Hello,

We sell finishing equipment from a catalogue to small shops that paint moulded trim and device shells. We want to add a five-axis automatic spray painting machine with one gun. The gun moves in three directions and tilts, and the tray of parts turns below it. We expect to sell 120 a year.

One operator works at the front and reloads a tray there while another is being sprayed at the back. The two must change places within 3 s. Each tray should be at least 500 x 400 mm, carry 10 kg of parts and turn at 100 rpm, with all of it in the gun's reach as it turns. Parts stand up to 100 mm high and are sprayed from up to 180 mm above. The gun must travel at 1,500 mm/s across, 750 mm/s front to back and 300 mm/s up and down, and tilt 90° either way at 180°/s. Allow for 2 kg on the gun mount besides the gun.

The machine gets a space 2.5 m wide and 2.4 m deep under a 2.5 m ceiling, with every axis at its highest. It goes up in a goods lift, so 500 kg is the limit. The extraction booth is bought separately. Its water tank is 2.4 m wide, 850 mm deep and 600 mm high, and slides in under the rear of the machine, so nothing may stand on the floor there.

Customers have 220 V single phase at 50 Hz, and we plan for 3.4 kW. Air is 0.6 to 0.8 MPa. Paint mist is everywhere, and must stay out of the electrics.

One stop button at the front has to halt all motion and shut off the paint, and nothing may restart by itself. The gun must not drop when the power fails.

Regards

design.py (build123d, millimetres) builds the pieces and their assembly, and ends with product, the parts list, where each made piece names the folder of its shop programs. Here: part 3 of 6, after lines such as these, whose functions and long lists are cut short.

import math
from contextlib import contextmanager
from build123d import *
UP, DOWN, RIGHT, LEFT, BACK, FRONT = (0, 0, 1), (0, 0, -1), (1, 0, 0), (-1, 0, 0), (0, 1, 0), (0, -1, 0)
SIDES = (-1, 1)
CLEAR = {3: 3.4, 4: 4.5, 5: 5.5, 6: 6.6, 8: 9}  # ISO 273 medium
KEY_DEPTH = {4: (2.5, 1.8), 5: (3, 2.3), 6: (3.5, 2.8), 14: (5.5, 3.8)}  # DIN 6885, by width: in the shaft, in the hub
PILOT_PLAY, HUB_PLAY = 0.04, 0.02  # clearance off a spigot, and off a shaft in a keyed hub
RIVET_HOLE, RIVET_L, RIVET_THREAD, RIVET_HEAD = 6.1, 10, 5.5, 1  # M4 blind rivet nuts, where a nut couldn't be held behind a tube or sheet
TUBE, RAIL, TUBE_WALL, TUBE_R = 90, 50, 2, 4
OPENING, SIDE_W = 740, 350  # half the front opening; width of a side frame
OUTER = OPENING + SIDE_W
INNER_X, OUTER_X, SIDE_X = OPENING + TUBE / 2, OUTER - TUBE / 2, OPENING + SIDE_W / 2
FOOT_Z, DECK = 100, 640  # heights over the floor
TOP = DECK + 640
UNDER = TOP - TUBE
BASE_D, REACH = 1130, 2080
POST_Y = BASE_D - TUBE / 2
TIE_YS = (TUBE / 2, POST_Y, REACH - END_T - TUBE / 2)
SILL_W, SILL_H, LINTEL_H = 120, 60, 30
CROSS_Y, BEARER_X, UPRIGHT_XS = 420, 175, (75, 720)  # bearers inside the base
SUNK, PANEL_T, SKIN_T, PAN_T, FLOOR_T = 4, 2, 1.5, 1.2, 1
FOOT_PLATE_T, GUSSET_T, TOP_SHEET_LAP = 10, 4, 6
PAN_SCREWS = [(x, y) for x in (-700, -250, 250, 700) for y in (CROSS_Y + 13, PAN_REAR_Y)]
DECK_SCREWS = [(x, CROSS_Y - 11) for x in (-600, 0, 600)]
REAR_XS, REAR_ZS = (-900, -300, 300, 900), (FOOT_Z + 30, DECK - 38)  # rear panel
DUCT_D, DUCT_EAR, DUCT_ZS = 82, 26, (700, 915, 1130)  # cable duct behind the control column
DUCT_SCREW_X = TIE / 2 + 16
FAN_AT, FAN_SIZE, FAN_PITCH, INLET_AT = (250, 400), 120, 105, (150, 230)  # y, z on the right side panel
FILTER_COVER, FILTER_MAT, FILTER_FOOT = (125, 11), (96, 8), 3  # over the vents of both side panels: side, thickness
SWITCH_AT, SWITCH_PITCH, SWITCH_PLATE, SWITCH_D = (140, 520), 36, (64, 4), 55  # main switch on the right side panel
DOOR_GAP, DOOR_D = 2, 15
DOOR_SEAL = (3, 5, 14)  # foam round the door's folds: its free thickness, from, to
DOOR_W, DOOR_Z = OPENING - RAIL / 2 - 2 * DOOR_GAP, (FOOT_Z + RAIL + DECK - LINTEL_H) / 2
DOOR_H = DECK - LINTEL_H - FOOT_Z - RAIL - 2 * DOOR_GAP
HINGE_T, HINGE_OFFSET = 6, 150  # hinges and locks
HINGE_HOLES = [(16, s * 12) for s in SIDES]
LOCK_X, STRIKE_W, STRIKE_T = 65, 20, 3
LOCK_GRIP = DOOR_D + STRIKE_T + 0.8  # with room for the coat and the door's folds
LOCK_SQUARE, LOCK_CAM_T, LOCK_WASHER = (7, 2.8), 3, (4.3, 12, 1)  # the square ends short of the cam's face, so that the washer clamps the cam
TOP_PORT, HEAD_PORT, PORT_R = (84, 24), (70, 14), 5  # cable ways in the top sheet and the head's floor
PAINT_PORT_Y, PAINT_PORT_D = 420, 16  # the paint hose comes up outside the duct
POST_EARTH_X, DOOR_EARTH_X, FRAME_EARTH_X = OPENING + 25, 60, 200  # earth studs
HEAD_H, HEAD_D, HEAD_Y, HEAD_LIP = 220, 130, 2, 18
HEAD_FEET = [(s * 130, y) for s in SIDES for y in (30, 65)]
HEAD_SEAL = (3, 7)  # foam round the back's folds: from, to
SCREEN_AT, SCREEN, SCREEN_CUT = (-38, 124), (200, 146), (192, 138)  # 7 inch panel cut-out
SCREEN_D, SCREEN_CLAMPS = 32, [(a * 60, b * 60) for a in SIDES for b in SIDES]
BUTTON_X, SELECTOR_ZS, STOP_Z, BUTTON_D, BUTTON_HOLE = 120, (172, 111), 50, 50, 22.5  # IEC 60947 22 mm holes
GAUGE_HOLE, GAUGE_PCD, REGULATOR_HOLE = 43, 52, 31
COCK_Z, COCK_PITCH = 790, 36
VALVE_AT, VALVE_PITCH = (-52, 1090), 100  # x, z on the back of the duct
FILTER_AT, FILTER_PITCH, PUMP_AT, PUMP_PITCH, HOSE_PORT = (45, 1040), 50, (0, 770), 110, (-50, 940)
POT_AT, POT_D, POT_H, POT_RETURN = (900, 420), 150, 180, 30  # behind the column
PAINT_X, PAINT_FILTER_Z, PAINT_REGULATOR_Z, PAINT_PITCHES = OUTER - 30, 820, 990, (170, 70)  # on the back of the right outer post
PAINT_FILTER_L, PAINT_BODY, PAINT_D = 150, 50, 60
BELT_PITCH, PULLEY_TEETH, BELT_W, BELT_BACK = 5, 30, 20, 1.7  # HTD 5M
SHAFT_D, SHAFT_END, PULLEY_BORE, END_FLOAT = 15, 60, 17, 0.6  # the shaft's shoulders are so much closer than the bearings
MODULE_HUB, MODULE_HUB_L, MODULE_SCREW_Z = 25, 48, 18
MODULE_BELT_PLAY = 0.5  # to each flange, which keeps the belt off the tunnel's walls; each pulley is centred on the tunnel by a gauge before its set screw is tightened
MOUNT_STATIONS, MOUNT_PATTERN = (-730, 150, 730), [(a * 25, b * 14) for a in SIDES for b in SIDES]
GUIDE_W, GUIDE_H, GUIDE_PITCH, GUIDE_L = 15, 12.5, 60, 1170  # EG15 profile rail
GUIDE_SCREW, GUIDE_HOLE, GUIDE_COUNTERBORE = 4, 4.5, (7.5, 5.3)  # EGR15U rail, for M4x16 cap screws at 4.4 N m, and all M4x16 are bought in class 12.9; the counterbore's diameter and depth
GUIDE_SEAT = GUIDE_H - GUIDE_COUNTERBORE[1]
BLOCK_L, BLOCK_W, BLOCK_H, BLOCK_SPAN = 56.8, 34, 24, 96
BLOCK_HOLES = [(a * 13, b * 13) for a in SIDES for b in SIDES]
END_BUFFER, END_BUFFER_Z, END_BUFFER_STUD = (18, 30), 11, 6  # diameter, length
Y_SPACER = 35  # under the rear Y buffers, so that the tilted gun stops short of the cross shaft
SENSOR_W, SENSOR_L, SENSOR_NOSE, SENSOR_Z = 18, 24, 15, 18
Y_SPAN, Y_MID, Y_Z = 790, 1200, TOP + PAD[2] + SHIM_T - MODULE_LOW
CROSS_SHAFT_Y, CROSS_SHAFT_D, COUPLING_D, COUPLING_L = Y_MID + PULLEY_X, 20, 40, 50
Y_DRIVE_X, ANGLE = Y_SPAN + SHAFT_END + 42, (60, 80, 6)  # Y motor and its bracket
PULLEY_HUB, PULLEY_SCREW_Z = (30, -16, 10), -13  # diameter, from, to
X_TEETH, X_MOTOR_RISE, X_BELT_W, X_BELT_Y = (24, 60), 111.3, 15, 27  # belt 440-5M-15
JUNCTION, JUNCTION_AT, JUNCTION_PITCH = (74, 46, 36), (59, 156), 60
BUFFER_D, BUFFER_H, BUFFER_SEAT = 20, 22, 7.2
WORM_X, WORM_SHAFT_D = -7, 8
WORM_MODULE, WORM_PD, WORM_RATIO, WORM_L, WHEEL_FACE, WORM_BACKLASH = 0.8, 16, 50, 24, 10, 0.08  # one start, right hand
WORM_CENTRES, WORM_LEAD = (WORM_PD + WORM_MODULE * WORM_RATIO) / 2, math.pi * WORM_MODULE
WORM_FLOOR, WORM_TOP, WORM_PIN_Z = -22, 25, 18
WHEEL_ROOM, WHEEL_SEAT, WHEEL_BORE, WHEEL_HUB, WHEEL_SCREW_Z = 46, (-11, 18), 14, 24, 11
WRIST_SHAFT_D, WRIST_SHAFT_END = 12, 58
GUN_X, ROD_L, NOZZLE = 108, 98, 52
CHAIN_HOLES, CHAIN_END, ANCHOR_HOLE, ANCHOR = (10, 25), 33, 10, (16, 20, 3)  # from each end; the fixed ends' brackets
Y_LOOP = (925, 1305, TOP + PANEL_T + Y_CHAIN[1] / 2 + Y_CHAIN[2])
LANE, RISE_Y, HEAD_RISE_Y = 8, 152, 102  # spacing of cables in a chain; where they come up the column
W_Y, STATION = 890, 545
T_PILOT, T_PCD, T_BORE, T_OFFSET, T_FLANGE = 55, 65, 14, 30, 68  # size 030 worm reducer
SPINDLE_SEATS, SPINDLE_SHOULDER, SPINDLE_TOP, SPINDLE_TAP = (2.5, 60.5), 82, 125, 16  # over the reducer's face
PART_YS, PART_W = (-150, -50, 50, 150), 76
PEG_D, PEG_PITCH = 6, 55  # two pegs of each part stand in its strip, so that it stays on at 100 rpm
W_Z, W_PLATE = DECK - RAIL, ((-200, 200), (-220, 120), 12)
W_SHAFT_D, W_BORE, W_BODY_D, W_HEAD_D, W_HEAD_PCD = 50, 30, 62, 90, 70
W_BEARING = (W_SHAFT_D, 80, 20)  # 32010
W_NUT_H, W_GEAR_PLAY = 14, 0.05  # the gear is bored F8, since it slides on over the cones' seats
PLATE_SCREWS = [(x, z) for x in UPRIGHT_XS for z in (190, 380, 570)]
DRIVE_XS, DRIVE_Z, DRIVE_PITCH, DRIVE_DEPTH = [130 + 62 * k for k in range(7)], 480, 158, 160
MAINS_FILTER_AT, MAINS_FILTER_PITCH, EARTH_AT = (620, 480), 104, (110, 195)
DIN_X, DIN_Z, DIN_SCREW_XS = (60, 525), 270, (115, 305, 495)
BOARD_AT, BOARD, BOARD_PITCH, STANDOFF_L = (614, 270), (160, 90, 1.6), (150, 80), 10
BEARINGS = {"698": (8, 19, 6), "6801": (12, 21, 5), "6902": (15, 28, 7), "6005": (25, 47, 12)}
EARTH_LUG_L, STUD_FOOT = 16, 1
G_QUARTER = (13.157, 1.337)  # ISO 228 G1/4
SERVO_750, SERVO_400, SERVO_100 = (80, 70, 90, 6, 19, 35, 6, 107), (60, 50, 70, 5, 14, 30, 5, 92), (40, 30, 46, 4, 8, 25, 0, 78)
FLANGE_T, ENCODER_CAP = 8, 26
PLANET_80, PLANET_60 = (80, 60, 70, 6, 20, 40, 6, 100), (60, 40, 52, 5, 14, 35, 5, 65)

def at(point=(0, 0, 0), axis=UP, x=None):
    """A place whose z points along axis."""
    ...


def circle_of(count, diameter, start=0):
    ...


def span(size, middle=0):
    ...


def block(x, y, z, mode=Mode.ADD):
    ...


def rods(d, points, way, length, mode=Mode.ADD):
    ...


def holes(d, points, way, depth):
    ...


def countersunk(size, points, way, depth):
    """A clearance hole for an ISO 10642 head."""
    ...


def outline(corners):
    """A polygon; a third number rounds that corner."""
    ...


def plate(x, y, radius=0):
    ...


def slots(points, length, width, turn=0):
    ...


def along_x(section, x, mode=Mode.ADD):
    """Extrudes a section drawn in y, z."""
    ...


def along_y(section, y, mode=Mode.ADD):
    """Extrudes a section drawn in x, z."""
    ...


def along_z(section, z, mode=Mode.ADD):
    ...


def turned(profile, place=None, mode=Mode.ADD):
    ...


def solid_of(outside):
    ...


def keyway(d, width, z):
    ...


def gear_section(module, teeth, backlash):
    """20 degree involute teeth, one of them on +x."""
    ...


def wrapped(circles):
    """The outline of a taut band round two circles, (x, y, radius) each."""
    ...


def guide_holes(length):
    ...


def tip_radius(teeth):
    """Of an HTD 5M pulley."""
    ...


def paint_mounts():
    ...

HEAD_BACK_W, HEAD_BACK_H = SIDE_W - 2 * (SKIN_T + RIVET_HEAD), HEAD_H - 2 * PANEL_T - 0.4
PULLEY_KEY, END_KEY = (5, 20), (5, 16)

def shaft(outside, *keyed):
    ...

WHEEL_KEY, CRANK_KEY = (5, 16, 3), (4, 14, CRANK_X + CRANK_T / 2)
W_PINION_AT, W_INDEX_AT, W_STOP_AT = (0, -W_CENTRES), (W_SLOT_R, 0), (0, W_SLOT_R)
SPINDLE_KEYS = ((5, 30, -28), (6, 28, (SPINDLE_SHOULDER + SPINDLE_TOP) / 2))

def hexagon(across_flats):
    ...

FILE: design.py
def make_rivet_nut(grip, head=0):
    """As set in a wall whose face is z = 0; without a head it is countersunk."""
    d, end = RIVET_HOLE, head - RIVET_L
    top = [(4.6, head), (9, head), (9, 0), (d, 0)] if head else [(4.6, 0), (d + 1, 0), (d, -0.5)]
    with BuildPart() as part:
        turned(top + [(d, -grip), (8, -grip), (8, -grip - 1), (d, -grip - 1.5), (d, end), (4, end), (4, end + RIVET_THREAD), (4.6, end + RIVET_THREAD)])
    return part.part


def make_weld_stud():
    return shaft([(11, 0), (11, STUD_FOOT), (5, STUD_FOOT), (5, 12)])


def make_clinch_stud():
    return shaft([(5, 0), (5, 11.4), (3.8, 12)])


def make_ring(bore, outside, height):
    with BuildPart() as part:
        turned([(bore, 0), (outside, 0), (outside, height), (bore, height)])
    return part.part


def make_bearing_inner(size):
    d, outside, width = BEARINGS[size]
    return make_ring(d, d + 0.32 * (outside - d), width)


def make_bearing_outer(size):
    d, outside, width = BEARINGS[size]
    race, shield = outside - 0.32 * (outside - d), d + 0.32 * (outside - d) + 0.2
    with BuildPart() as part:
        turned([(race, 0), (outside, 0), (outside, width), (race, width), (race, width - 0.3), (shield, width - 0.3), (shield, 0.3), (race, 0.3)])
    return part.part


def make_w_bearing_cone():
    with BuildPart() as part:
        turned([(W_SHAFT_D, 0.5), (66, 0.5), (73.7, W_BEARING[2]), (W_SHAFT_D, W_BEARING[2])])
    return part.part


def make_w_bearing_cup():
    with BuildPart() as part:
        turned([(65.9, 0), (W_BEARING[1], 0), (W_BEARING[1], 15.5), (72.02, 15.5)])
    return part.part


def make_w_lock_nut():
    with BuildPart() as part:
        turned([(W_SHAFT_D, 0), (70, 0), (70, W_NUT_H - 3), (61, W_NUT_H), (W_SHAFT_D, W_NUT_H)])
        with PolarLocations(35, 4):
            Box(5, 6, 2 * W_NUT_H, mode=Mode.SUBTRACT)
    return part.part


def make_key(width, length):
    """Lies along z with its foot on x = 0."""
    with BuildPart() as part:
        along_x(slots([(0, 0)], length, width, 90), (0, 9 if width == 14 else width))
    return part.part


def keyed_stub(d, z, key, middle, length):
    rods(d, [(0, 0, z[0])], UP, z[1] - z[0])
    if key:
        along_x(slots([(0, middle)], length, key, 90), (0, d / 2 + key - KEY_DEPTH[key][0]))


def servo_ports(servo):
    """The mouths of the power and encoder plugs."""
    return [(servo[0] / 2 + 12, 0, rise - servo[7]) for rise in (42, 14)]


def make_servo(servo):
    """Its flange face on z = 0, the body below, the plugs at +x."""
    size, pilot, circle, screw, d, _, _, length = servo
    half, notch = size / 2, circle / math.sqrt(8) - screw - 0.5
    quarter = [(half, notch - 3), (notch, notch, 2), (notch - 3, half)]
    body = [(*Vector(c[0], c[1]).rotate(Axis.Z, 90 * k).to_tuple()[:2], *c[2:]) for k in range(4) for c in quarter]
    with BuildPart() as part:
        along_z(plate(span(size), span(size), 4), (-FLANGE_T, 0))
        along_z(outline(body), (ENCODER_CAP - length, -FLANGE_T))
        along_z(offset(outline(body), -1, mode=Mode.PRIVATE), (-length, ENCODER_CAP - length))
        rods(pilot - PILOT_PLAY, [(0, 0, 0)], UP, 3)
        for x, _, z in servo_ports(servo):
            block((half - 1, x), span(16), span(18, z))
        holes(d + 0.1, [(0, 0, 3)], DOWN, 43)
        holes(CLEAR[screw], [(*p, 0) for p in circle_of(2 if size < 60 else 4, circle, 45)], DOWN, FLANGE_T)
    return part.part


def make_servo_shaft(servo):
    d, length, key = servo[4:7]
    with BuildPart() as part:
        keyed_stub(d, (-39.9, length), key, length - 12, 20)
    return part.part


def reducer_input(servo, place):
    """The bore of an input flange for that servo."""
    size, pilot, circle, screw, d, length, *_ = servo
    turned([(0, 0), (pilot, 0), (pilot, 4), (d + 12.2, 4), (d + 12.2, length + 4.1), (0, length + 4.1)], place, Mode.SUBTRACT)
    holes(screw, [(place * Pos(*p)).position for p in circle_of(4, circle, 45)], tuple(place.z_axis.direction), 11)

def make_planetary(planet, servo):
    """Its output face on z = 0, the motor flange below."""
    size, pilot, circle, screw, d, _, _, length = planet
    with BuildPart() as part:
        rods(size, [(0, 0, 0)], DOWN, length)
        along_z(plate(span(size), span(size), 5), (-length, 24 - length))
        rods(pilot - PILOT_PLAY, [(0, 0, 0)], UP, 3)
        holes(d + 0.1, [(0, 0, 3)], DOWN, length)
        holes(screw, [(*p, 0) for p in circle_of(4, circle, 45)], DOWN, 11)
        reducer_input(servo, at((0, 0, -length)))
    return part.part


def make_planetary_output(planet, servo):
    d, reach, key, length = planet[4:]
    with BuildPart() as part:
        keyed_stub(d, (servo[5] + 4.5 - length, reach), key, reach - 12, 20)
    return part.part


def make_reducer_input(servo):
    """In the servo's coordinates."""
    d, length, key = servo[4:7]
    with BuildPart() as part:
        turned([(d, 5), (d + 12, 5), (d + 12, length + 4), (0, length + 4), (0, length + 1), (d, length + 1)])
        keyway(d, key, (5, length + 1))
    return part.part


T_INPUT = at((T_OFFSET, -T_FLANGE, -30), BACK, LEFT)


def make_tray_reducer():
    """Its upper face on z = 0, the motor flange toward -y."""
    with BuildPart() as part:
        along_z(plate((-40, 57), span(81), 10), (-60, 0))
        rods(44, [T_INPUT.position], BACK, 30)
        along_y(plate(span(60, T_OFFSET), (-60, 0), 5), (-T_FLANGE, 12 - T_FLANGE))
        turned([(41, 0), (T_PILOT - PILOT_PLAY, 0), (T_PILOT - PILOT_PLAY, SPINDLE_SEATS[0]), (41, SPINDLE_SEATS[0])])
        holes(25.1, [(0, 0, 0)], DOWN, 60)
        holes(48.2, [(0, 0, -22)], DOWN, 16)
        holes(12, [T_INPUT.position], BACK, T_FLANGE + 20)
        holes(6, [(*p, 0) for p in circle_of(4, T_PCD, 45)], DOWN, 11)
        reducer_input(SERVO_400, T_INPUT)
    return part.part


def make_tray_reducer_input():
    with BuildPart() as part:
        add(make_reducer_input(SERVO_400))
        rods(11.8, [(0, 0, SERVO_400[5] + 4)], UP, T_FLANGE + 19 - SERVO_400[5] - 4)
    return part.part


def make_tray_reducer_output():
    with BuildPart() as part:
        turned([(T_BORE, -60), (25, -60), (25, -37.9), (48, -37.9), (48, -22.1), (25, -22.1), (25, 1.5), (T_BORE, 1.5)])
        keyway(T_BORE, SPINDLE_KEYS[0][0], (-60, 1.5))
    return part.part


def worm_section():
    """Across the axis, with the thread's crest at +y."""
    tip, root = WORM_PD / 2 + WORM_MODULE, WORM_PD / 2 - 1.25 * WORM_MODULE

    def point(side, r):
        half = WORM_LEAD / 4 - WORM_BACKLASH / 2 - (r - WORM_PD / 2) * math.tan(math.radians(20))
        return Vector(0, r).rotate(Axis.Z, side * 360 * half / WORM_LEAD)

    radii = [root + (tip - root) * k / 12 for k in range(13)]
    return Face(Wire([Edge.make_spline([point(-1, r) for r in radii]), Edge.make_three_point_arc(point(-1, tip), (0, tip), point(1, tip)),
                      Edge.make_spline([point(1, r) for r in radii[::-1]]), Edge.make_three_point_arc(point(1, root), (0, -root), point(-1, root))]))


def twisted(section, length, turn):
    """A section on z = 0 drawn out both ways, and turned by so much in all."""
    start = Pos(0, 0, -length / 2) * Rot(0, 0, -turn / 2) * section
    return Solid.extrude_linear_with_rotation(start, (0, 0, -length / 2), (0, 0, length), turn)


def make_worm():
    low, turns = WORM_FLOOR + BEARINGS["698"][2], int(WORM_L / WORM_LEAD)
    with BuildPart() as part:
        with Locations(*[(0, 0, WORM_LEAD * (k - (turns - 1) / 2)) for k in range(turns)]):
            add(twisted(worm_section(), WORM_LEAD, 360))
        rods(11, [(0, 0, low)], UP, WORM_TOP - low)
        holes(WORM_SHAFT_D, [(0, 0, low)], UP, WORM_TOP - low)
        holes(3, [(-6, 0, WORM_PIN_Z)], RIGHT, 12)
    return part.part


def make_worm_wheel():  # its teeth follow the worm's lead angle, without their throat
    low, high = WHEEL_SEAT
    turn = math.degrees(WHEEL_FACE * WORM_MODULE / WORM_PD / (WORM_CENTRES - WORM_PD / 2))
    with BuildPart() as part:
        add(twisted(gear_section(WORM_MODULE, WORM_RATIO, WORM_BACKLASH), WHEEL_FACE, turn))
        rods(WHEEL_HUB, [(0, 0, low + 1)], UP, high - low - 2)
        holes(WHEEL_BORE, [(0, 0, low)], UP, high - low)
        keyway(WHEEL_BORE, WHEEL_KEY[0], WHEEL_SEAT)
        holes(4, [(0, 0, WHEEL_SCREW_Z)], LEFT, WHEEL_HUB)
    return part.part


def make_pulley(teeth, belt, bore, key, hub, ends, play=1):
    """HTD 5M with two flanges; the belt's middle is z = 0."""
    r, half = tip_radius(teeth), belt / 2 + play
    with BuildPart() as part:
        with BuildSketch(Plane.XY.offset(-half)):
            Circle(r)
            with PolarLocations(r - 0.55, teeth):
                Circle(1.55, mode=Mode.SUBTRACT)
        extrude(amount=2 * half)
        for s in SIDES:
            rods(2 * r + 5, [(0, 0, s * half)], (0, 0, s), 1.5)
        rods(hub, [(0, 0, ends[0])], UP, ends[1] - ends[0])
        holes(bore, [(0, 0, ends[0])], UP, ends[1] - ends[0])
        keyway(bore, key, (min(ends[0], -half - 2), max(ends[1], half + 2)))
    return part.part


def make_hub_pulley(teeth, bore, key):
    """With a set screw opposite the key."""
    with BuildPart() as part:
        add(make_pulley(teeth, X_BELT_W, bore, key, PULLEY_HUB[0], PULLEY_HUB[1:]))
        holes(4, [(0, 0, PULLEY_SCREW_Z)], LEFT, PULLEY_HUB[0])
    return part.part


def make_module_pulley():
    with BuildPart() as part:
        add(make_pulley(PULLEY_TEETH, BELT_W, PULLEY_BORE, PULLEY_KEY[0], MODULE_HUB, span(MODULE_HUB_L), MODULE_BELT_PLAY))
        holes(4, [(0, 0, MODULE_SCREW_Z)], LEFT, MODULE_HUB)
    return part.part


def make_belt(circles, width):
    """Its back, lying on the tips of the pulleys' teeth."""
    with BuildPart() as part:
        along_y(wrapped([(x, z, r + BELT_BACK) for x, z, r in circles]) - wrapped(circles), span(width))
    return part.part


def make_coupling():
    """Bored 15 with a keyway below z = 0, and 20 above."""
    half, d, waist = COUPLING_L / 2, COUPLING_D, COUPLING_D - 2
    with BuildPart() as part:
        turned([(SHAFT_D, -half), (d, -half), (d, -8), (waist, -8), (waist, -6), (d, -6), (d, 6), (waist, 6), (waist, 8), (d, 8), (d, half), (CROSS_SHAFT_D, half), (CROSS_SHAFT_D, 0), (SHAFT_D, 0)])
        keyway(SHAFT_D, END_KEY[0], (-half, 0))
        keyway(CROSS_SHAFT_D, PLANET_80[6], (0, half))
    return part.part


def guide_section(play):
    half = GUIDE_W / 2 + play
    side = [(half, 0), (half, 6), (half - 1.5, 7.5), (half - 1.5, 9), (half, 10.5), (half, GUIDE_H + play)]
    return outline(side + [(-y, z) for y, z in side[::-1]])


def make_guide_rail(length):
    points = [(x, 0, GUIDE_SEAT) for x in guide_holes(length)]
    with BuildPart() as part:
        along_x(guide_section(0), span(length))
        holes(GUIDE_HOLE, points, DOWN, GUIDE_SEAT)
        holes(GUIDE_COUNTERBORE[0], points, UP, GUIDE_H)
    return part.part


def make_guide_block():
    with BuildPart() as part:
        block(span(40), span(BLOCK_W), (4.5, BLOCK_H))
        block(span(BLOCK_L), span(BLOCK_W - 1), (4.5, BLOCK_H - 1))
        along_x(guide_section(0.03), span(BLOCK_L), Mode.SUBTRACT)
        holes(4, [(*p, BLOCK_H) for p in BLOCK_HOLES], DOWN, 6)
    return part.part


def make_buffer():
    with BuildPart() as part:
        turned([(CLEAR[4], 0), (BUFFER_D, 0), (BUFFER_D, BUFFER_H - 1), (BUFFER_D - 2, BUFFER_H), (8, BUFFER_H), (8, BUFFER_SEAT), (CLEAR[4], BUFFER_SEAT)])
    return part.part


def make_end_buffer():
    """Its foot on z = 0, the stud below."""
    d, length = END_BUFFER
    return shaft([(5, -END_BUFFER_STUD), (6, 0.5 - END_BUFFER_STUD), (6, 0), (d, 0), (d, length - 2), (d - 4, length)])


def make_buffer_spacer():
    """Its foot on z = 0, the stud below."""
    with BuildPart() as part:
        along_z(hexagon(10), (0, Y_SPACER))
        turned(solid_of([(5, -END_BUFFER_STUD), (6, 0.5 - END_BUFFER_STUD), (6, 0)]))
        holes(6, [(0, 0, Y_SPACER)], DOWN, 2 * END_BUFFER_STUD)
    return part.part


def make_grease_nipple():  # DIN 71412 A
    with BuildPart() as part:
        turned(solid_of([(6, -5.5), (6, 0), (4.5, 0), (4.5, 6.5), (6.5, 8), (4, 10.5)]))
        along_z(hexagon(7), (0, 3))
    return part.part


def make_sensor():
    """Screwed down along z; it senses toward +x."""
    with BuildPart() as part:
        along_z(plate((SENSOR_NOSE - SENSOR_L, SENSOR_NOSE), span(SENSOR_W), 1.5), (0, SENSOR_W))
        holes(CLEAR[4], [(0, 0, 0)], UP, SENSOR_W)
        holes(8, [(0, 0, SENSOR_W - 4)], UP, 4)
    return part.part


def make_w_sensor():
    with BuildPart() as part:
        turned(solid_of([(12, -45), (12, 0)]))
    return part.part


BARREL_L, BRUSH_TIP = 30, 4


def make_tray_sensor():
    return shaft([(8, -BARREL_L), (8, 0)])


def make_earthing_brush():
    """A sprung carbon in a threaded holder; its tip is z = 0."""
    return shaft([(8, -BARREL_L), (8, -BRUSH_TIP), (5, -BRUSH_TIP), (5, 0)])


def make_chain(chain):
    """The bend is about the y axis and lies at -x; the fixed run is below, the moving run above."""
    width, height, r, *runs = chain
    wall, bar, pitch = 5, 3, 1.3 * height

    def band(low, high):
        with BuildSketch() as sketch:
            Circle(high)
            Circle(low, mode=Mode.SUBTRACT)
            Rectangle(high, 2 * high, align=(Align.MIN, Align.CENTER), mode=Mode.SUBTRACT)
            for s, run in zip(SIDES, runs):
                with Locations((run / 2, s * (low + high) / 2)):
                    Rectangle(run, high - low)
        return sketch.sketch

    count = round(math.pi * r / pitch)
    links = [Rot(0, 0, 90 + 180 * k / count) * Pos(r, 0) for k in range(count + 1)]
    links += [Pos(pitch * k, s * r) * Rot(0, 0, s * 90) for s, run in zip(SIDES, runs) for k in range(1, int((run - 45) // pitch) + 1)]
    cheeks = band(r - height / 2, r + height / 2) - [link * Pos(-height / 4, pitch / 2 - 4) * Rectangle(height / 2 + 8, 1.5, mode=Mode.PRIVATE) for link in links] - [link * Circle(2.5, mode=Mode.PRIVATE) for link in links]
    bars = [link * Pos(s * (height - bar - 0.6) / 2, 0) * Rectangle(bar, 0.36 * pitch, mode=Mode.PRIVATE) for link in links for s in SIDES]
    with BuildPart() as part:
        for s in SIDES:
            along_y(cheeks, span(wall, s * (width - wall) / 2))
        along_y(Sketch() + bars, span(width - 2 * wall))
        block((runs[1] - CHAIN_END, runs[1]), span(width - 2 * wall), (r - height / 2, r - height / 2 + bar))
        holes(CLEAR[4], [(runs[1] - x, 0, r - height / 2) for x in CHAIN_HOLES], UP, bar)
    return part.part


def make_chain_anchor():
    """The bracket at a chain's fixed end; the chain lies against y = 0."""
    width, height, t = ANCHOR
    with BuildPart() as part:
        along_x(outline([(0, 0), (width, 0), (width, t), (t, t), (t, height), (0, height)]), span(CHAIN_END))
        holes(CLEAR[4], [(s * (CHAIN_HOLES[1] - CHAIN_HOLES[0]) / 2, ANCHOR_HOLE, 0) for s in SIDES], UP, t)
    return part.part


GUN_PORTS, GUN_PORT_TURN = [(-27, y, z) for z in (37, 27) for y in (-5, 5)], Rot(0, 0, 45)


def make_gun():
    """Sprays along -z; the rod passes along x."""
    with BuildPart() as part:
        turned(solid_of([(30, -40), (40, -36), (42, -30), (42, -13), (39, -12), (39, -9), (42, -8), (42, 12), (34, 20), (34, 42), (30, 45), (14, 45), (14, NOZZLE)]))
        with Locations(GUN_PORT_TURN):
            rods(9, GUN_PORTS, RIGHT, 15)
        holes(WRIST_SHAFT_D + 0.05, [(-25, 0, 0)], RIGHT, 50)
        holes(6, [(0, 0, 0)], BACK, 25)
    return part.part


def make_air_cap():
    with BuildPart() as part:
        turned([(1.3, -48), (24, -48), (36, -45), (36, -40), (1.3, -40)])
        for s in SIDES:
            block(span(8), (s * 7, s * 12), (-NOZZLE, -47))
    return part.part


def make_levelling_foot():
    with BuildPart() as part:
        turned(solid_of([(80, 0), (80, 8), (30, 22), (16, 22), (16, 130)]))
        along_z(hexagon(22), (22, 34))
    return part.part


def hinge_leaf(side, knuckles):
    """The pin is the z axis; the leaves lie on y = HINGE_T."""
    block((0, side * 26), (0, HINGE_T), span(40))
    holes(2 * HINGE_T + 0.4, [(0, 0, -20)], UP, 40)
    for low, high in knuckles:
        rods(2 * HINGE_T, [(0, 0, low)], UP, high - low)
        block((0, side * 8), (0, HINGE_T), (low, high))
    countersunk(4, [(side * x, 0, z) for x, z in HINGE_HOLES], BACK, HINGE_T)


def make_hinge_fixed_leaf():
    with BuildPart() as part:
        hinge_leaf(-1, ((-20, -8.1), (8.1, 20)))
        rods(5, [(0, 0, -20)], UP, 40)
    return part.part


def make_hinge_moving_leaf():
    with BuildPart() as part:
        hinge_leaf(1, ((-8, 8),))
        holes(5.1, [(0, 0, -20)], UP, 40)
    return part.part


def make_lock_body():
    """Its flange stands on z = 0."""
    with BuildPart() as part:
        turned([(10.1, 4), (26, 4), (28, 0), (20, 0), (20, 0.1 - LOCK_GRIP), (10.1, 0.1 - LOCK_GRIP)])
    return part.part


def make_lock_knob():
    end = -LOCK_GRIP
    with BuildPart() as part:
        turned(solid_of([(10, end), (10, 4.1), (22, 4.1), (22, 8)]))
        along_z(slots([(0, 0)], 34, 6, 90), (8, 20))
        block(span(LOCK_SQUARE[0]), span(LOCK_SQUARE[0]), (end - LOCK_SQUARE[1], end))
        holes(4, [(0, 0, end - LOCK_SQUARE[1])], UP, 10)
    return part.part


def make_lock_cam():
    end = -LOCK_GRIP
    with BuildPart() as part:
        along_z(plate((-9, LOCK_X - RAIL / 2 - 6), span(18), 5), (end - LOCK_CAM_T, end))
        block(span(LOCK_SQUARE[0]), span(LOCK_SQUARE[0]), (end - LOCK_CAM_T, end), Mode.SUBTRACT)
    return part.part


def make_door_seal():
    """In the door's coordinates, as thick as it is when free."""
    t, *z = DOOR_SEAL
    with BuildPart() as part:
        along_z(plate(span(DOOR_W + 2 * t), span(DOOR_H + 2 * t), t) - plate(span(DOOR_W), span(DOOR_H)), z)
    return part.part


def make_head_seal():
    """In the head back's coordinates, as squeezed between the back and the shell."""
    with BuildPart() as part:
        along_z(plate(span(SIDE_W - 2 * SKIN_T), span(HEAD_H - 2 * SKIN_T)) - plate(span(HEAD_BACK_W), span(HEAD_BACK_H)), HEAD_SEAL)
    return part.part


def make_touch_panel():
    with BuildPart() as part:
        along_z(plate(span(SCREEN[0]), span(SCREEN[1]), 4), (0, 6))
        block(span(SCREEN_CUT[0] - 1), span(SCREEN_CUT[1] - 1), (-SCREEN_D, 0))
        block(span(176), span(116), (5, 6), Mode.SUBTRACT)
        block(span(154), span(86, 2), (4, 6), Mode.SUBTRACT)
        block(span(160), span(92, 2), (3, 4), Mode.SUBTRACT)
        holes(4, [(*p, -SCREEN_D) for p in SCREEN_CLAMPS], UP, 8)
    return part.part


def make_touch_screen():
    with BuildPart() as part:
        block(span(160), span(92, 2), (3, 4))
    return part.part


def make_panel_clamp():
    """Screwed to the back of the touch panel at z = 0; its leg bears on the sheet."""
    leg = SCREEN_CUT[1] / 2 - SCREEN_CLAMPS[-1][1] + 0.5
    with BuildPart() as part:
        along_x(outline([(-8, 0), (-8, -2), (leg + 2, -2), (leg + 2, SCREEN_D - SKIN_T), (leg, SCREEN_D - SKIN_T), (leg, 0)]), span(16))
        holes(CLEAR[4], [(0, 0, 0)], DOWN, 2)
    return part.part


def button_barrel():
    rods(22, [(0, 0, 0)], DOWN, 20)
    block(span(15), span(15), (-BUTTON_D, -20))


def make_selector():
    with BuildPart() as part:
        button_barrel()
        turned(solid_of([(30, 0), (30, 8), (26, 11)]))
        along_z(slots([(0, 0)], 28, 7, 40), (11, 25))
    return part.part


def make_stop_button():
    with BuildPart() as part:
        button_barrel()
        turned(solid_of([(30, 0), (30, 8), (22, 8), (22, 16), (40, 18), (40, 24), (34, 28), (20, 31)]))
    return part.part


def make_gauge():
    with BuildPart() as part:
        turned([(0, -40), (10, -40), (10, -25), (42, -25), (42, 0), (61, 0), (61, 2), (45, 2), (44, 7), (40, 7), (40, 2), (0, 2)])
        holes(CLEAR[3], [(*p, 0) for p in circle_of(3, GAUGE_PCD, 60)], UP, 2)
        rods(4, [(0, 0, 2)], UP, 3)
        along_z(slots([(-3, 5)], 22, 1.5, 121), (4, 5))
    return part.part


def make_gauge_dial():
    with BuildPart() as part:
        turned([(4, 2), (40, 2), (40, 3), (4, 3)])
        with Locations((0, 0, 3)), PolarLocations(17, 11, -45, 270, endpoint=True):
            Box(4, 0.8, 0.6, mode=Mode.SUBTRACT)
    return part.part


def make_regulator():
    """Its shoulder on z = 0, behind the panel; the ports are at -x and +x."""
    with BuildPart() as part:
        along_z(plate(span(42), span(42), 4), (-50, 0))
        rods(30, [(0, 0, 0)], UP, 14)
        turned(solid_of([(27, 14), (27, 38), (23, 42)]))
        holes(2, [(*p, 18) for p in circle_of(12, 27.6)], UP, 24)
        for s in SIDES:
            holes(G_QUARTER[0], [(s * 21, 0, -25)], (-s, 0, 0), 8)
    return part.part


def make_regulator_nut():
    with BuildPart() as part:
        along_z(outline(circle_of(8, 42, 22.5)), (0, 7))
        holes(30, [(0, 0, 0)], UP, 7)
    return part.part


def make_push_in_fitting():
    with BuildPart() as part:
        rods(G_QUARTER[0], [(0, 0, 0)], DOWN, 7)
        along_z(hexagon(17), (0, 6))
        rods(12, [(0, 0, 6)], UP, 5)
        holes(6, [(0, 0, 11)], DOWN, 18)
    return part.part


def make_paint_pot():
    """With its lid, which carries the suction tube and its strainer, and lets the return hose in."""
    with BuildPart() as part:
        turned([(0, 0), (POT_D, 0), (POT_D, POT_H), (12, POT_H), (12, POT_H + 15), (8, POT_H + 15), (8, 8), (36, 8), (36, 30), (12, 30), (12, POT_H - 1), (POT_D - 2, POT_H - 1), (POT_D - 2, 1), (0, 1)])
        holes(10, [(POT_RETURN, 0, POT_H)], DOWN, 1)
    return part.part


def eared(size, ears, pitch, along):
    """A case on z = 0 with a 3 mm foot that has two M4 holes, along x (0) or y (1)."""
    along_z(plate(span(size[0]), span(size[1]), 2), (0, size[2]))
    along_z(plate(span(ears[0]), span(ears[1]), 2), (0, 3))
    holes(CLEAR[4], [(0, s * pitch / 2, 0) if along else (s * pitch / 2, 0, 0) for s in SIDES], UP, 3)


def make_air_cock():
    with BuildPart() as part:
        eared((22, 24, 10), (22, COCK_PITCH + 12), COCK_PITCH, 1)
        rods(9, [(-20, 0, 5.5)], RIGHT, 40)
        along_z(plate(span(12), span(24), 4), (10, 18))
    return part.part


def make_air_filter():
    with BuildPart() as part:
        eared((36, 40, 50), (FILTER_PITCH + 14, 20), FILTER_PITCH, 0)
        rods(32, [(0, -95, 30)], BACK, 75)
        rods(28, [(0, 20, 30)], BACK, 40)
    return part.part


def make_paint_pump():
    with BuildPart() as part:
        eared((80, 60, 30), (PUMP_PITCH + 16, 40), PUMP_PITCH, 0)
        for s in SIDES:
            rods(100, [(s * 18, 0, 58)], (s, 0, 0), 26)
            rods(20, [(-40, s * 55, 58)], RIGHT, 80)
        rods(56, [(-20, 0, 58)], RIGHT, 40)
    return part.part


def make_paint_filter():
    """Its lower half holds the mesh, its upper half the air cushion."""
    with BuildPart() as part:
        eared((30, PAINT_FILTER_L - 20, PAINT_D / 2), (20, PAINT_PITCHES[0] + 12), PAINT_PITCHES[0], 1)
        rods(PAINT_BODY, [(0, -PAINT_FILTER_L / 2, PAINT_D - PAINT_BODY / 2)], BACK, PAINT_FILTER_L)
    return part.part


def make_paint_regulator():
    with BuildPart() as part:
        eared((44, PAINT_BODY, PAINT_D - 15), (20, PAINT_PITCHES[1] + 12), PAINT_PITCHES[1], 1)
        rods(PAINT_BODY, [(0, 0, PAINT_D - 15)], UP, 15)
    return part.part


VALVE_YS, VALVE_H, VALVE_BASE = (-30, -10, 10, 30), 34, 86
VALVE_FACE = TUBE + DUCT_D - PANEL_T - VALVE_H


def make_valve_island():
    with BuildPart() as part:
        eared((44, VALVE_BASE, 14), (20, VALVE_PITCH + 12), VALVE_PITCH, 1)
        for y in VALVE_YS:
            block(span(44), span(18, y), (14, VALVE_H))
    return part.part


def make_junction_box():
    with BuildPart() as part:
        along_z(plate(span(JUNCTION[0]), span(JUNCTION[1]), 3), (0, JUNCTION[2]))
        holes(CLEAR[4], [(s * JUNCTION_PITCH / 2, 0, 0) for s in SIDES], UP, JUNCTION[2])
        holes(8, [(s * JUNCTION_PITCH / 2, 0, 4) for s in SIDES], UP, JUNCTION[2])
    return part.part


DRIVE_PORTS = {"mains": 50, "motor": 20, "bus": -15, "encoder": -50}


def make_servo_drive():
    with BuildPart() as part:
        eared((50, DRIVE_PITCH - 14, DRIVE_DEPTH - 10), (50, DRIVE_PITCH + 12), DRIVE_PITCH, 1)
        for y in DRIVE_PORTS.values():
            block(span(14), span(22, y), (DRIVE_DEPTH - 10, DRIVE_DEPTH))
        for x in (12, 17, 22):
            block(span(2.5, -x), span(DRIVE_PITCH), (10, DRIVE_DEPTH - 40), Mode.SUBTRACT)
    return part.part


def make_line_filter():
    with BuildPart() as part:
        eared((56, 88, 45), (56, MAINS_FILTER_PITCH + 12), MAINS_FILTER_PITCH, 1)
    return part.part


def make_top_hat_rail():  # IEC 60715, 35 x 7.5
    side = [(13.5, 0), (13.5, 6.5), (17.5, 6.5), (17.5, 7.5), (12.5, 7.5), (12.5, 1)]
    with BuildPart() as part:
        along_x(outline(side + [(-y, z) for y, z in side[::-1]]), DIN_X)
        holes(CLEAR[4], [(x, 0, 0) for x in DIN_SCREW_XS], UP, 1)
    return part.part


# x on the top-hat rail, width, height, depth
CONTROLLER, POWER_SUPPLY, SAFETY_RELAY, BREAKER, TERMINALS = (445, 150, 90, 80), (345, 40, 125, 115), (295, 45, 100, 115), (150, 36, 84, 75), (95, 60, 56, 48)
CONTACTORS = [(x, 45, 80, 90) for x in (245, 197)]


def make_rail_device(device):
    _, w, h, depth = device
    with BuildPart() as part:
        block(span(w), span(h), (7.5, depth - 12))
        block(span(w), span(0.55 * h), (depth - 12, depth))
        for s in SIDES:  # the catches for the top-hat rail
            block(span(w), (s * 16.5, s * 20), (7.5, 24), Mode.SUBTRACT)
            along_x(outline([(s * y, z) for y, z in ((17.5, 24), (17.5, 6.5), (16.9, 6.5), (17.7, 4), (18.9, 4), (18.9, 24))][::s]), span(w))
        holes(4, [(x, s * (0.5 * h - 6), depth - 12) for s in SIDES for x in [9 * (k - (w // 9 - 1) / 2) for k in range(w // 9)]], DOWN, 3)
    return part.part


def make_standoff():
    with BuildPart() as part:
        along_z(hexagon(5.5), (0, STANDOFF_L))
        rods(3, [(0, 0, 0)], DOWN, 6)
        holes(3, [(0, 0, STANDOFF_L)], DOWN, 7)
    return part.part


FAN_HOLES = [(a * FAN_PITCH / 2, b * FAN_PITCH / 2, 0) for a in SIDES for b in SIDES]


def make_fan():
    with BuildPart() as part:
        along_z(plate(span(FAN_SIZE), span(FAN_SIZE), 6), (0, 38))
        holes(FAN_SIZE - 5, [(0, 0, 0)], UP, 38)
        rods(50, [(0, 0, 2)], UP, 36)
        with Locations((0, 0, 35)), PolarLocations(40, 4):
            Box(38, 6, 6)
        holes(4, FAN_HOLES, UP, 10)
    return part.part


def make_mains_inlet():
    with BuildPart() as part:
        turned([(0, -14), (14, -14), (14, -10), (20, -10), (20, 0), (28, 0), (28, 4), (24, 4), (24, 18), (19, 18), (19, 5), (0, 5)])
        rods(2.5, [(*p, 5) for p in circle_of(3, 9)], UP, 10)
    return part.part


SWITCH_HOLES = [(x, y, 0) for x in span(SWITCH_PITCH) for y in span(SWITCH_PITCH)]


def make_main_switch():
    """Its face on z = 0, behind the panel."""
    with BuildPart() as part:
        along_z(plate(span(48), span(48), 3), (-SWITCH_D, 0))
        holes(4, SWITCH_HOLES, DOWN, 10)
        block(span(6), span(6), (0, 12))
    return part.part


def make_switch_handle():
    side, t = SWITCH_PLATE
    with BuildPart() as part:
        along_z(plate(span(side), span(side), 4), (0, t))
        rods(40, [(0, 0, t)], UP, 10)
        along_z(slots([(0, 0)], 40, 12, 90), (t + 10, t + 28))
        holes(8, [(-6, 10, t + 20)], RIGHT, 12)  # for the padlock
        block(span(6), span(6), (0, 12), Mode.SUBTRACT)
        holes(CLEAR[4], SWITCH_HOLES, UP, t)
    return part.part


def make_filter_cover():
    (side, t), (mat, room) = FILTER_COVER, FILTER_MAT
    with BuildPart() as part:
        along_z(plate(span(side), span(side), 6), (0, t))
        block(span(mat), span(mat), (0, room), Mode.SUBTRACT)
        along_z(slots([(0, 12 * (k - 3.5)) for k in range(8)], 90, 8), (room, t), Mode.SUBTRACT)
        holes(CLEAR[4], FAN_HOLES, UP, t)
        holes(8.5, [(x, y, FILTER_FOOT) for x, y, _ in FAN_HOLES], UP, t)
    return part.part


def make_filter_mat():
    with BuildPart() as part:
        block(span(FILTER_MAT[0]), span(FILTER_MAT[0]), (0, FILTER_MAT[1]))
    return part.part


def make_earth_lug():
    with BuildPart() as part:
        along_z(slots([(4, 0)], 18, 10), (0, 1))
        rods(5.5, [(EARTH_LUG_L, 0, 3)], LEFT, 8)
        holes(5.3, [(0, 0, 0)], UP, 1)
    return part.part


BUSH_HOLES, BUSH_OUTER, BUSH_GRIP = 6, 11, 0.1  # its holes from the middle, in x and y, and those of the sensors; its squeeze in the shaft


def make_cable_bush():
    with BuildPart() as part:
        turned(solid_of([(W_BORE + BUSH_GRIP, -12), (W_BORE + BUSH_GRIP, 0), (W_BORE + 8, 0), (W_BORE + 8, 2)]))
        for d, y in ((7, -BUSH_HOLES), (5, BUSH_HOLES)):
            holes(d, [(s * BUSH_HOLES, y, 2) for s in SIDES], DOWN, 14)
        holes(4, [(0, 0, 2)], DOWN, 14)
        holes(THIN[0], [(s * BUSH_OUTER, 0, 2) for s in SIDES], DOWN, 14)
    return part.part


GROMMET_HOSES = ((0, 6), (5, -4), (-5, -4))  # x, z from its middle: main air, pump air, pilot air


def make_grommet():
    """Closed by a membrane that is pierced for each hose."""
    with BuildPart() as part:
        turned([(27, -2), (37, -2), (37, 0), (32, 0), (32, PANEL_T), (37, PANEL_T), (37, PANEL_T + 2), (27, PANEL_T + 2)])
        rods(27, [(0, 0, 0)], UP, PANEL_T)
        for point, (d, _) in zip(GROMMET_HOSES, (MAIN_HOSE, HOSE, HOSE)):
            holes(d, [(*point, 0)], UP, PANEL_T)
    return part.part


def make_paint_grommet():
    d = PAINT_PORT_D
    with BuildPart() as part:
        turned([(d - 3, -1.5), (d + 5, -1.5), (d + 5, 0), (d, 0), (d, PANEL_T), (d + 5, PANEL_T), (d + 5, PANEL_T + 1.5), (d - 3, PANEL_T + 1.5)])
    return part.part


def make_edge_guard(size, t):
    """Lines a cable way in a sheet that lies t thick on z = 0."""
    rim = lambda grow: plate(span(size[0] + 2 * grow), span(size[1] + 2 * grow), PORT_R + grow)
    with BuildPart() as part:
        along_z(rim(2.5), (-1.5, t + 1.5))
        along_z(rim(3) - rim(0), (0, t), Mode.SUBTRACT)
        along_z(rim(-1.5), (-1.5, t + 1.5), Mode.SUBTRACT)
    return part.part


def make_cable_entry():
    """An edge guard that is closed by a membrane, pierced for each cable in its lane."""
    lanes = [(kind, across, layer) for kind, layer in ((POWER, -1), (SIGNAL, 1)) for across in (-2, 2, 3, 4)] + [(THIN, across, layer) for across in (-4, -3) for layer in SIDES]
    lanes += [(THIN, -1, -1), (THIN, 0, 1), (EARTH_WIRE, -1, 1), (HOSE, 0, -1), (HOSE, 1, -1), (HOSE, 1, 1)]
    with BuildPart() as part:
        add(make_edge_guard(TOP_PORT, PANEL_T))
        along_z(plate(span(TOP_PORT[0] - 2), span(TOP_PORT[1] - 2), PORT_R - 1), (0, PANEL_T))
        for (d, _), across, layer in lanes:
            holes(d, [(across * LANE, layer * LANE / 2, 0)], UP, PANEL_T)
    return part.part


def make_cable_tie():
    """Round five lanes and two layers of cables that run along z."""
    inside = plate(span(5 * LANE), span(2 * LANE), 4)
    with BuildPart() as part:
        along_z(offset(inside, 1.2, mode=Mode.PRIVATE) - inside, span(3.6))
        block((2.5 * LANE, 2.5 * LANE + 2.8), span(6), span(6))
    return part.part


def make_tie_mount():
    with BuildPart() as part:
        rods(14, [(0, 0, 0)], UP, 2)
        holes(CLEAR[4], [(0, 0, 0)], UP, 2)
    return part.part


def make_workpiece():
    with BuildPart() as part:
        with BuildSketch(Plane.XZ):
            with BuildLine():
                Polyline((-67, 3), (-67, 0), (67, 0), (67, 3))
                ThreePointArc((67, 3), (0, 13), (-67, 3))
            make_face()
        extrude(amount=PART_W / 2, both=True)
        along_z(plate(span(134), span(PART_W), 10), (0, 20), Mode.INTERSECT)
        along_z(plate(span(96), span(34), 5), (0, 20), Mode.SUBTRACT)
        rods(PEG_D, [(0, y, 0) for y in span(PEG_PITCH)], DOWN, 8)
    return part.part


def make_pin(d, length):  # ISO 2338
    return shaft([(0.8 * d, 0), (d, 0.1 * d), (d, length - 0.1 * d), (0.8 * d, length)])


def make_set_screw(d, length):  # ISO 4026
    with BuildPart() as part:
        turned(solid_of([(d - 1.5, -length), (d, 0.75 - length), (d, 0)]))
        along_z(hexagon(d / 2), (-d / 2, 0), Mode.SUBTRACT)
    return part.part


# ================================================================ where each copy goes, in the order of assembly
# Every screw in a tapped hole of a moving link, a pulley or a gear is set with medium threadlocker.
PLACES, BODIES, JOINS, ORDER = {}, {"frame": []}, [], []
BENCHES = [(Location(), "frame", ORDER)]  # the coordinates, body and list of steps that work is going on in


@contextmanager
def bench(place=Location(), body=None):
    outer, outer_body, steps = BENCHES[-1]
    BENCHES.append((outer * place, body or outer_body, steps))
    yield
    BENCHES.pop()


def step(names, way, travel=None, path=None, **words):
    place, _, steps = BENCHES[-1]
    turn = lambda v: [round(c, 4) for c in (place * Pos(*v)).position - place.position]
    if path:
        words["path"] = [turn(move) for move in path]
    elif way:
        words.update({"from": turn(way), "travel": travel})
    steps.append({"put": names, **words})


@contextmanager
def group(name, way=UP, travel=200, path=None, **words):
    """What is built aside and then put on as one."""
    steps = []
    BENCHES.append((*BENCHES[-1][:2], steps))
    yield
    BENCHES.pop()
    BENCHES[-1][2].append({"group": name, "steps": steps})
    step(["@" + name], way, travel, path, **words)


def join(name, how, *others):
    JOINS.extend([name, other, how] for other in others)


def copy(piece, place=Location(), body=None):
    outer, outer_body, _ = BENCHES[-1]
    PLACES.setdefault(piece, []).append(outer * place)
    name = f"{piece}-{len(PLACES[piece])}"
    BODIES.setdefault(body or outer_body, []).append(name)
    return name


def put(piece, place=Location(), way=UP, travel=150, body=None, **words):
    name = copy(piece, place, body)
    step([name], way, travel, **words)
    return name


def weld(piece, place, way, *others, travel=150):
    name = put(piece, place, way, travel)
    join(name, "weld", *others)
    return name


def screws(size, points, way, kind="Cap", body=None, path=None):
    """Screws whose heads bear at points and look along way."""
    step([copy(f"{kind} screw {size}", at(p, way), body) for p in points], way, int(size.partition("x")[2]) + 10, path)


def nuts(piece, points, way, body=None, travel=15):
    step([copy(piece, at(p, way), body) for p in points], way, travel)


def dowels(host, size, points, way, body=None):
    """Pressed half into the host, whose face at points looks along way."""
    names = [copy("Dowel {}x{}".format(*size), at(p, way) * Pos(0, 0, -size[1] / 2), body) for p in points]
    step(names, way, size[1])
    for name in names:
        join(name, "press", host)


def rivet_nuts(host, points, way, piece="Rivet nut", body=None):
    """Set in the host from the side that way looks to."""
    names = [copy(piece, at(p, way), body) for p in points]
    step(names, way, RIVET_L + 5)
    for name in names:
        join(name, "stake", host)


def earth(name, place, welded_to=None, stud=False):
    """A serrated washer and a lug along the x of place: on a stud that is welded on or already there, else under a screw."""
    foot = STUD_FOOT if welded_to else 0
    with bench(place):
        if welded_to:
            weld("Weld stud", Location(), UP, welded_to, travel=20)
        put("Earth washer", Pos(0, 0, foot), travel=20)
        put("Earth lug", Pos(0, 0, foot + 1), travel=20)
        if welded_to or stud:
            nuts("Nut M5", [(0, 0, foot + 2)], UP)
        else:
            screws("M5x10", [(0, 0, 2)], UP)
        EARTHS[name] = BENCHES[-1][0] * Pos(EARTH_LUG_L, 0, foot + 4)


def unit(way, travel, *parts):
    """The parts of one bought unit, (piece, place, body) each, which go in together."""
    names = [copy(*part) for part in parts]
    step(names, way, travel)
    return names

def set_screw(d, length, place, way, shaft, body=None):
    """Its tip bears on a shaft of that diameter, which lies along the z of place."""
    with bench(place, body):
        step([copy(f"Set screw M{d}x{length}", at(tuple(Vector(way) * (shaft / 2 + length)), way))], way, length + 10)


def bearing(size, place, way, turning, travel=30):
    return unit(way, travel, (f"Bearing {size} outer", place), (f"Bearing {size} inner", place, turning))


def key(size, d, place, body=None):
    """Into its seat on the +x side of a shaft along the z of place."""
    width, length, z = size
    with bench(place, body):
        return put(f"Key {width}x{length}", Pos(d / 2 - KEY_DEPTH[width][0], 0, z), RIGHT, 20)


def fit_servo(name, servo, place, rotor, screw_length=16):
    size, _, circle, screw, _, length, *_ = servo
    with bench(place):
        case, spindle = unit(DOWN, length + 10, (name, Location()), (name + " shaft", Location(), rotor))
        screws(f"M{screw}x{screw_length}", [(*p, -FLANGE_T) for p in circle_of(2 if size < 60 else 4, circle, 45)], DOWN)
    return case, spindle


def fit_gearmotor(axis, reducer, planet, motor, servo, place, output, turn=0, path=None):
    """A servo on a planetary reducer whose output face is place; they are screwed together aside."""
    motor_place, rotor = Pos(0, 0, -planet[7]), axis + " rotor"
    with bench(place), group(axis + " gearmotor", DOWN, planet[5] + 10, path):
        case, shaft_out, hub = unit(UP, 50, (reducer, Location()), (reducer + " output", Rot(0, 0, turn), output), (reducer + " input", motor_place, rotor))
        stator, spindle = fit_servo(motor, servo, motor_place, rotor)
    join(hub, "clamp", spindle)
    MOTORS[axis] = dict(by=[stator, spindle], gearing=[hub, shaft_out], place=BENCHES[-1][0] * place * motor_place, servo=servo)
    return shaft_out


MOTORS, MODULES, DOORS, EARTHS, NAMED = {}, {}, {}, {}, {}
UPRIGHT, LENGTHWISE = dict(axis=LEFT, x=UP), dict(axis=UP, x=BACK)


def weld_frame():
    """The pads are drilled and tapped through one template after welding. Ledges, kerb and duct head are welded tight all round."""
    low, mid, high = FOOT_Z + RAIL / 2, (DECK + FOOT_Z) / 2, DECK - RAIL / 2
    inner, outer, rear, sill, skirt = {}, {}, {}, {}, {}
    front_rail = put("Front rail", Pos(0, RAIL / 2, low))
    for s, side in zip(SIDES, ("Left", "Right")):
        out = (s, 0, 0)
        inner[s] = weld(side + " inner post", Pos(s * INNER_X, TUBE / 2, FOOT_Z), out, front_rail)
        foot_tie = weld("Tie", Pos(s * SIDE_X, TUBE / 2, FOOT_Z + TUBE / 2), out, inner[s])
        outer[s] = weld(side + " outer post", Pos(s * OUTER_X, TUBE / 2, FOOT_Z), out, foot_tie)
        skirt[s] = weld("Side rail", at((s * (OUTER - RAIL / 2), BASE_D / 2, low), **LENGTHWISE), BACK, outer[s])
        sill[s] = weld("Sill", at((s * (OUTER - SILL_W / 2), BASE_D / 2, DECK - SILL_H / 2), **LENGTHWISE), BACK, outer[s])
        rear[s] = weld("Rear post", at((s * OUTER_X, POST_Y, (FOOT_Z + UNDER) / 2), **UPRIGHT), BACK, skirt[s], sill[s])
    mullion = weld("Mullion", at((0, RAIL / 2, DOOR_Z), **UPRIGHT), UP, front_rail)
    lintel = weld("Lintel", Pos(0, RAIL / 2, DECK - LINTEL_H / 2), UP, mullion, *inner.values())
    NAMED["strike"] = {s: weld("Strike", at((s * (RAIL + STRIKE_W) / 2, DOOR_D + STRIKE_T, DOOR_Z), FRONT), FRONT, mullion) for s in SIDES}
    low_rear = weld("Lower rear rail", Pos(0, BASE_D - RAIL / 2, low), BACK, *rear.values())
    high_rear = weld("Upper rear rail", Pos(0, POST_Y, high), BACK, *rear.values())
    floor_bearer = weld("Floor bearer", Pos(0, CROSS_Y, low), DOWN, *skirt.values(), travel=60)
    uprights = [weld("Upright", at((x, CROSS_Y, mid), **UPRIGHT), UP, floor_bearer) for x in UPRIGHT_XS]
    deck_bearer = weld("Deck bearer", Pos(0, CROSS_Y, high), UP, *sill.values(), *uprights)
    bearers = [weld("W bearer", at((s * BEARER_X, (CROSS_Y + RAIL / 2 + BASE_D - TUBE) / 2, high), **LENGTHWISE), UP, deck_bearer, high_rear) for s in SIDES]
    weld("W stop", Pos(0, W_Y, W_Z) * Pos(*W_STOP_AT), UP, weld("W plate", Pos(0, W_Y, W_Z), DOWN, *bearers), travel=60)
    NAMED["deck edge"] = [lintel, high_rear, *sill.values()]
    for s in SIDES:
        x, out, rail = s * SIDE_X, (s, 0, 0), "Head rail" if s > 0 else "Top rail"
        rails = [weld(rail, Pos(s * INNER_X, 0, TOP - TUBE / 2), UP, inner[s]), weld(rail, Pos(s * OUTER_X, 0, TOP - TUBE / 2), UP, outer[s], rear[s])]
        ties = [weld("Tie", Pos(x, y, TOP - TUBE / 2), UP, *rails) for y in TIE_YS]
        weld("End plate", at((x, REACH, TOP - TUBE / 2), FRONT), BACK, *rails)
        weld("Gusset", at((s * (OUTER - TUBE + SUNK + GUSSET_T / 2) - GUSSET_T / 2, BASE_D, UNDER), RIGHT), BACK, rails[1], rear[s])
        weld("Gauge panel" if s > 0 else "Infill panel", at((x, SUNK + PANEL_T, 0), FRONT), FRONT, inner[s], outer[s])
        NAMED["deck edge"].append(weld("Right ledge" if s > 0 else "Left ledge", Pos(0, 0, DECK), UP, inner[s], sill[s], lintel, travel=40))
        if s > 0:
            weld("Duct kerb", Pos(x, TUBE, 0), BACK, inner[s], outer[s], NAMED["deck edge"][-1])
            weld("Duct head", Pos(x, TUBE, 0), UP, *rails)
            weld("Right top sheet", Pos(x, 0, TOP), UP, *rails)
        else:
            for piece in ("Left top sheet", "Left rear top sheet"):
                weld(piece, Pos(x, 0, TOP - SUNK - PANEL_T), UP, *rails)
        earth(f"post {s}", at((s * POST_EARTH_X, TUBE, DOOR_Z), BACK, DOWN), inner[s])
        weld("Fan panel" if s > 0 else "Vent panel", at((s * (OUTER - SUNK - SKIN_T / 2) - SKIN_T / 2, 0, 0), RIGHT), out, skirt[s], sill[s])
        for y in MOUNT_STATIONS:
            weld("Pad", at((s * Y_SPAN, Y_MID - y, TOP), **LENGTHWISE), UP, rails[0])
        for post, px, py in ((inner[s], INNER_X, TUBE / 2), (outer[s], OUTER_X, TUBE / 2), (rear[s], OUTER_X, POST_Y)):
            weld("Foot plate", Pos(s * px, py, FOOT_Z - FOOT_PLATE_T), DOWN, post, travel=40)
    weld("Pad", at((Y_DRIVE_X - ANGLE[0] / 2, CROSS_SHAFT_Y, TOP), **LENGTHWISE), UP, ties[2])
    weld("Floor sheet", Pos(0, 0, FOOT_Z - FLOOR_T), DOWN, front_rail, low_rear, *skirt.values(), travel=40)
    earth("frame", at((FRAME_EARTH_X, CROSS_Y - RAIL / 2, low), FRONT), floor_bearer)
    for s, post, rail in zip(SIDES, (inner[1], outer[1]), rails):
        rivet_nuts(inner[s], [(s * (OPENING + x), 0, DOOR_Z + z + rise) for z in span(2 * HINGE_OFFSET) for x, rise in HINGE_HOLES], FRONT)
        rivet_nuts(post, [(SIDE_X + s * DUCT_SCREW_X, TUBE, z) for z in DUCT_ZS], BACK)
        rivet_nuts(rail, [(SIDE_X + x, y, TOP) for x, y in HEAD_FEET if s * x > 0], UP)
    rivet_nuts(outer[1], [(OUTER, TUBE / 2, z) for z in span(COCK_PITCH, COCK_Z)], RIGHT)
    rivet_nuts(outer[1], [(PAINT_X, TUBE, z) for z in paint_mounts()], BACK)
    rivet_nuts(deck_bearer, [(x, y, DECK) for x, y in PAN_SCREWS + DECK_SCREWS if y < POST_Y], UP)
    rivet_nuts(high_rear, [(x, y, DECK) for x, y in PAN_SCREWS if y > POST_Y], UP)
    for rail, z in zip((low_rear, high_rear), REAR_ZS):
        rivet_nuts(rail, [(x, BASE_D, z) for x in REAR_XS], BACK)
    for upright, middle in zip(uprights, UPRIGHT_XS):
        rivet_nuts(upright, [(x, CROSS_Y - RAIL / 2, z) for x, z in PLATE_SCREWS if x == middle], FRONT)
    put("Cable entry", Pos(Y_LOOP[0], RISE_Y, TOP), travel=20)
    put("Paint grommet", Pos(Y_LOOP[0], PAINT_PORT_Y, TOP), travel=20)
    for x, y in [(s * px, py) for s in SIDES for px, py in ((INNER_X, TUBE / 2), (OUTER_X, TUBE / 2), (OUTER_X, POST_Y))]:
        put("Nut M16", at((x, y, FOOT_Z - FOOT_PLATE_T), DOWN), DOWN, 30)
        put("Levelling foot", Pos(x, y, 0), DOWN, 70)
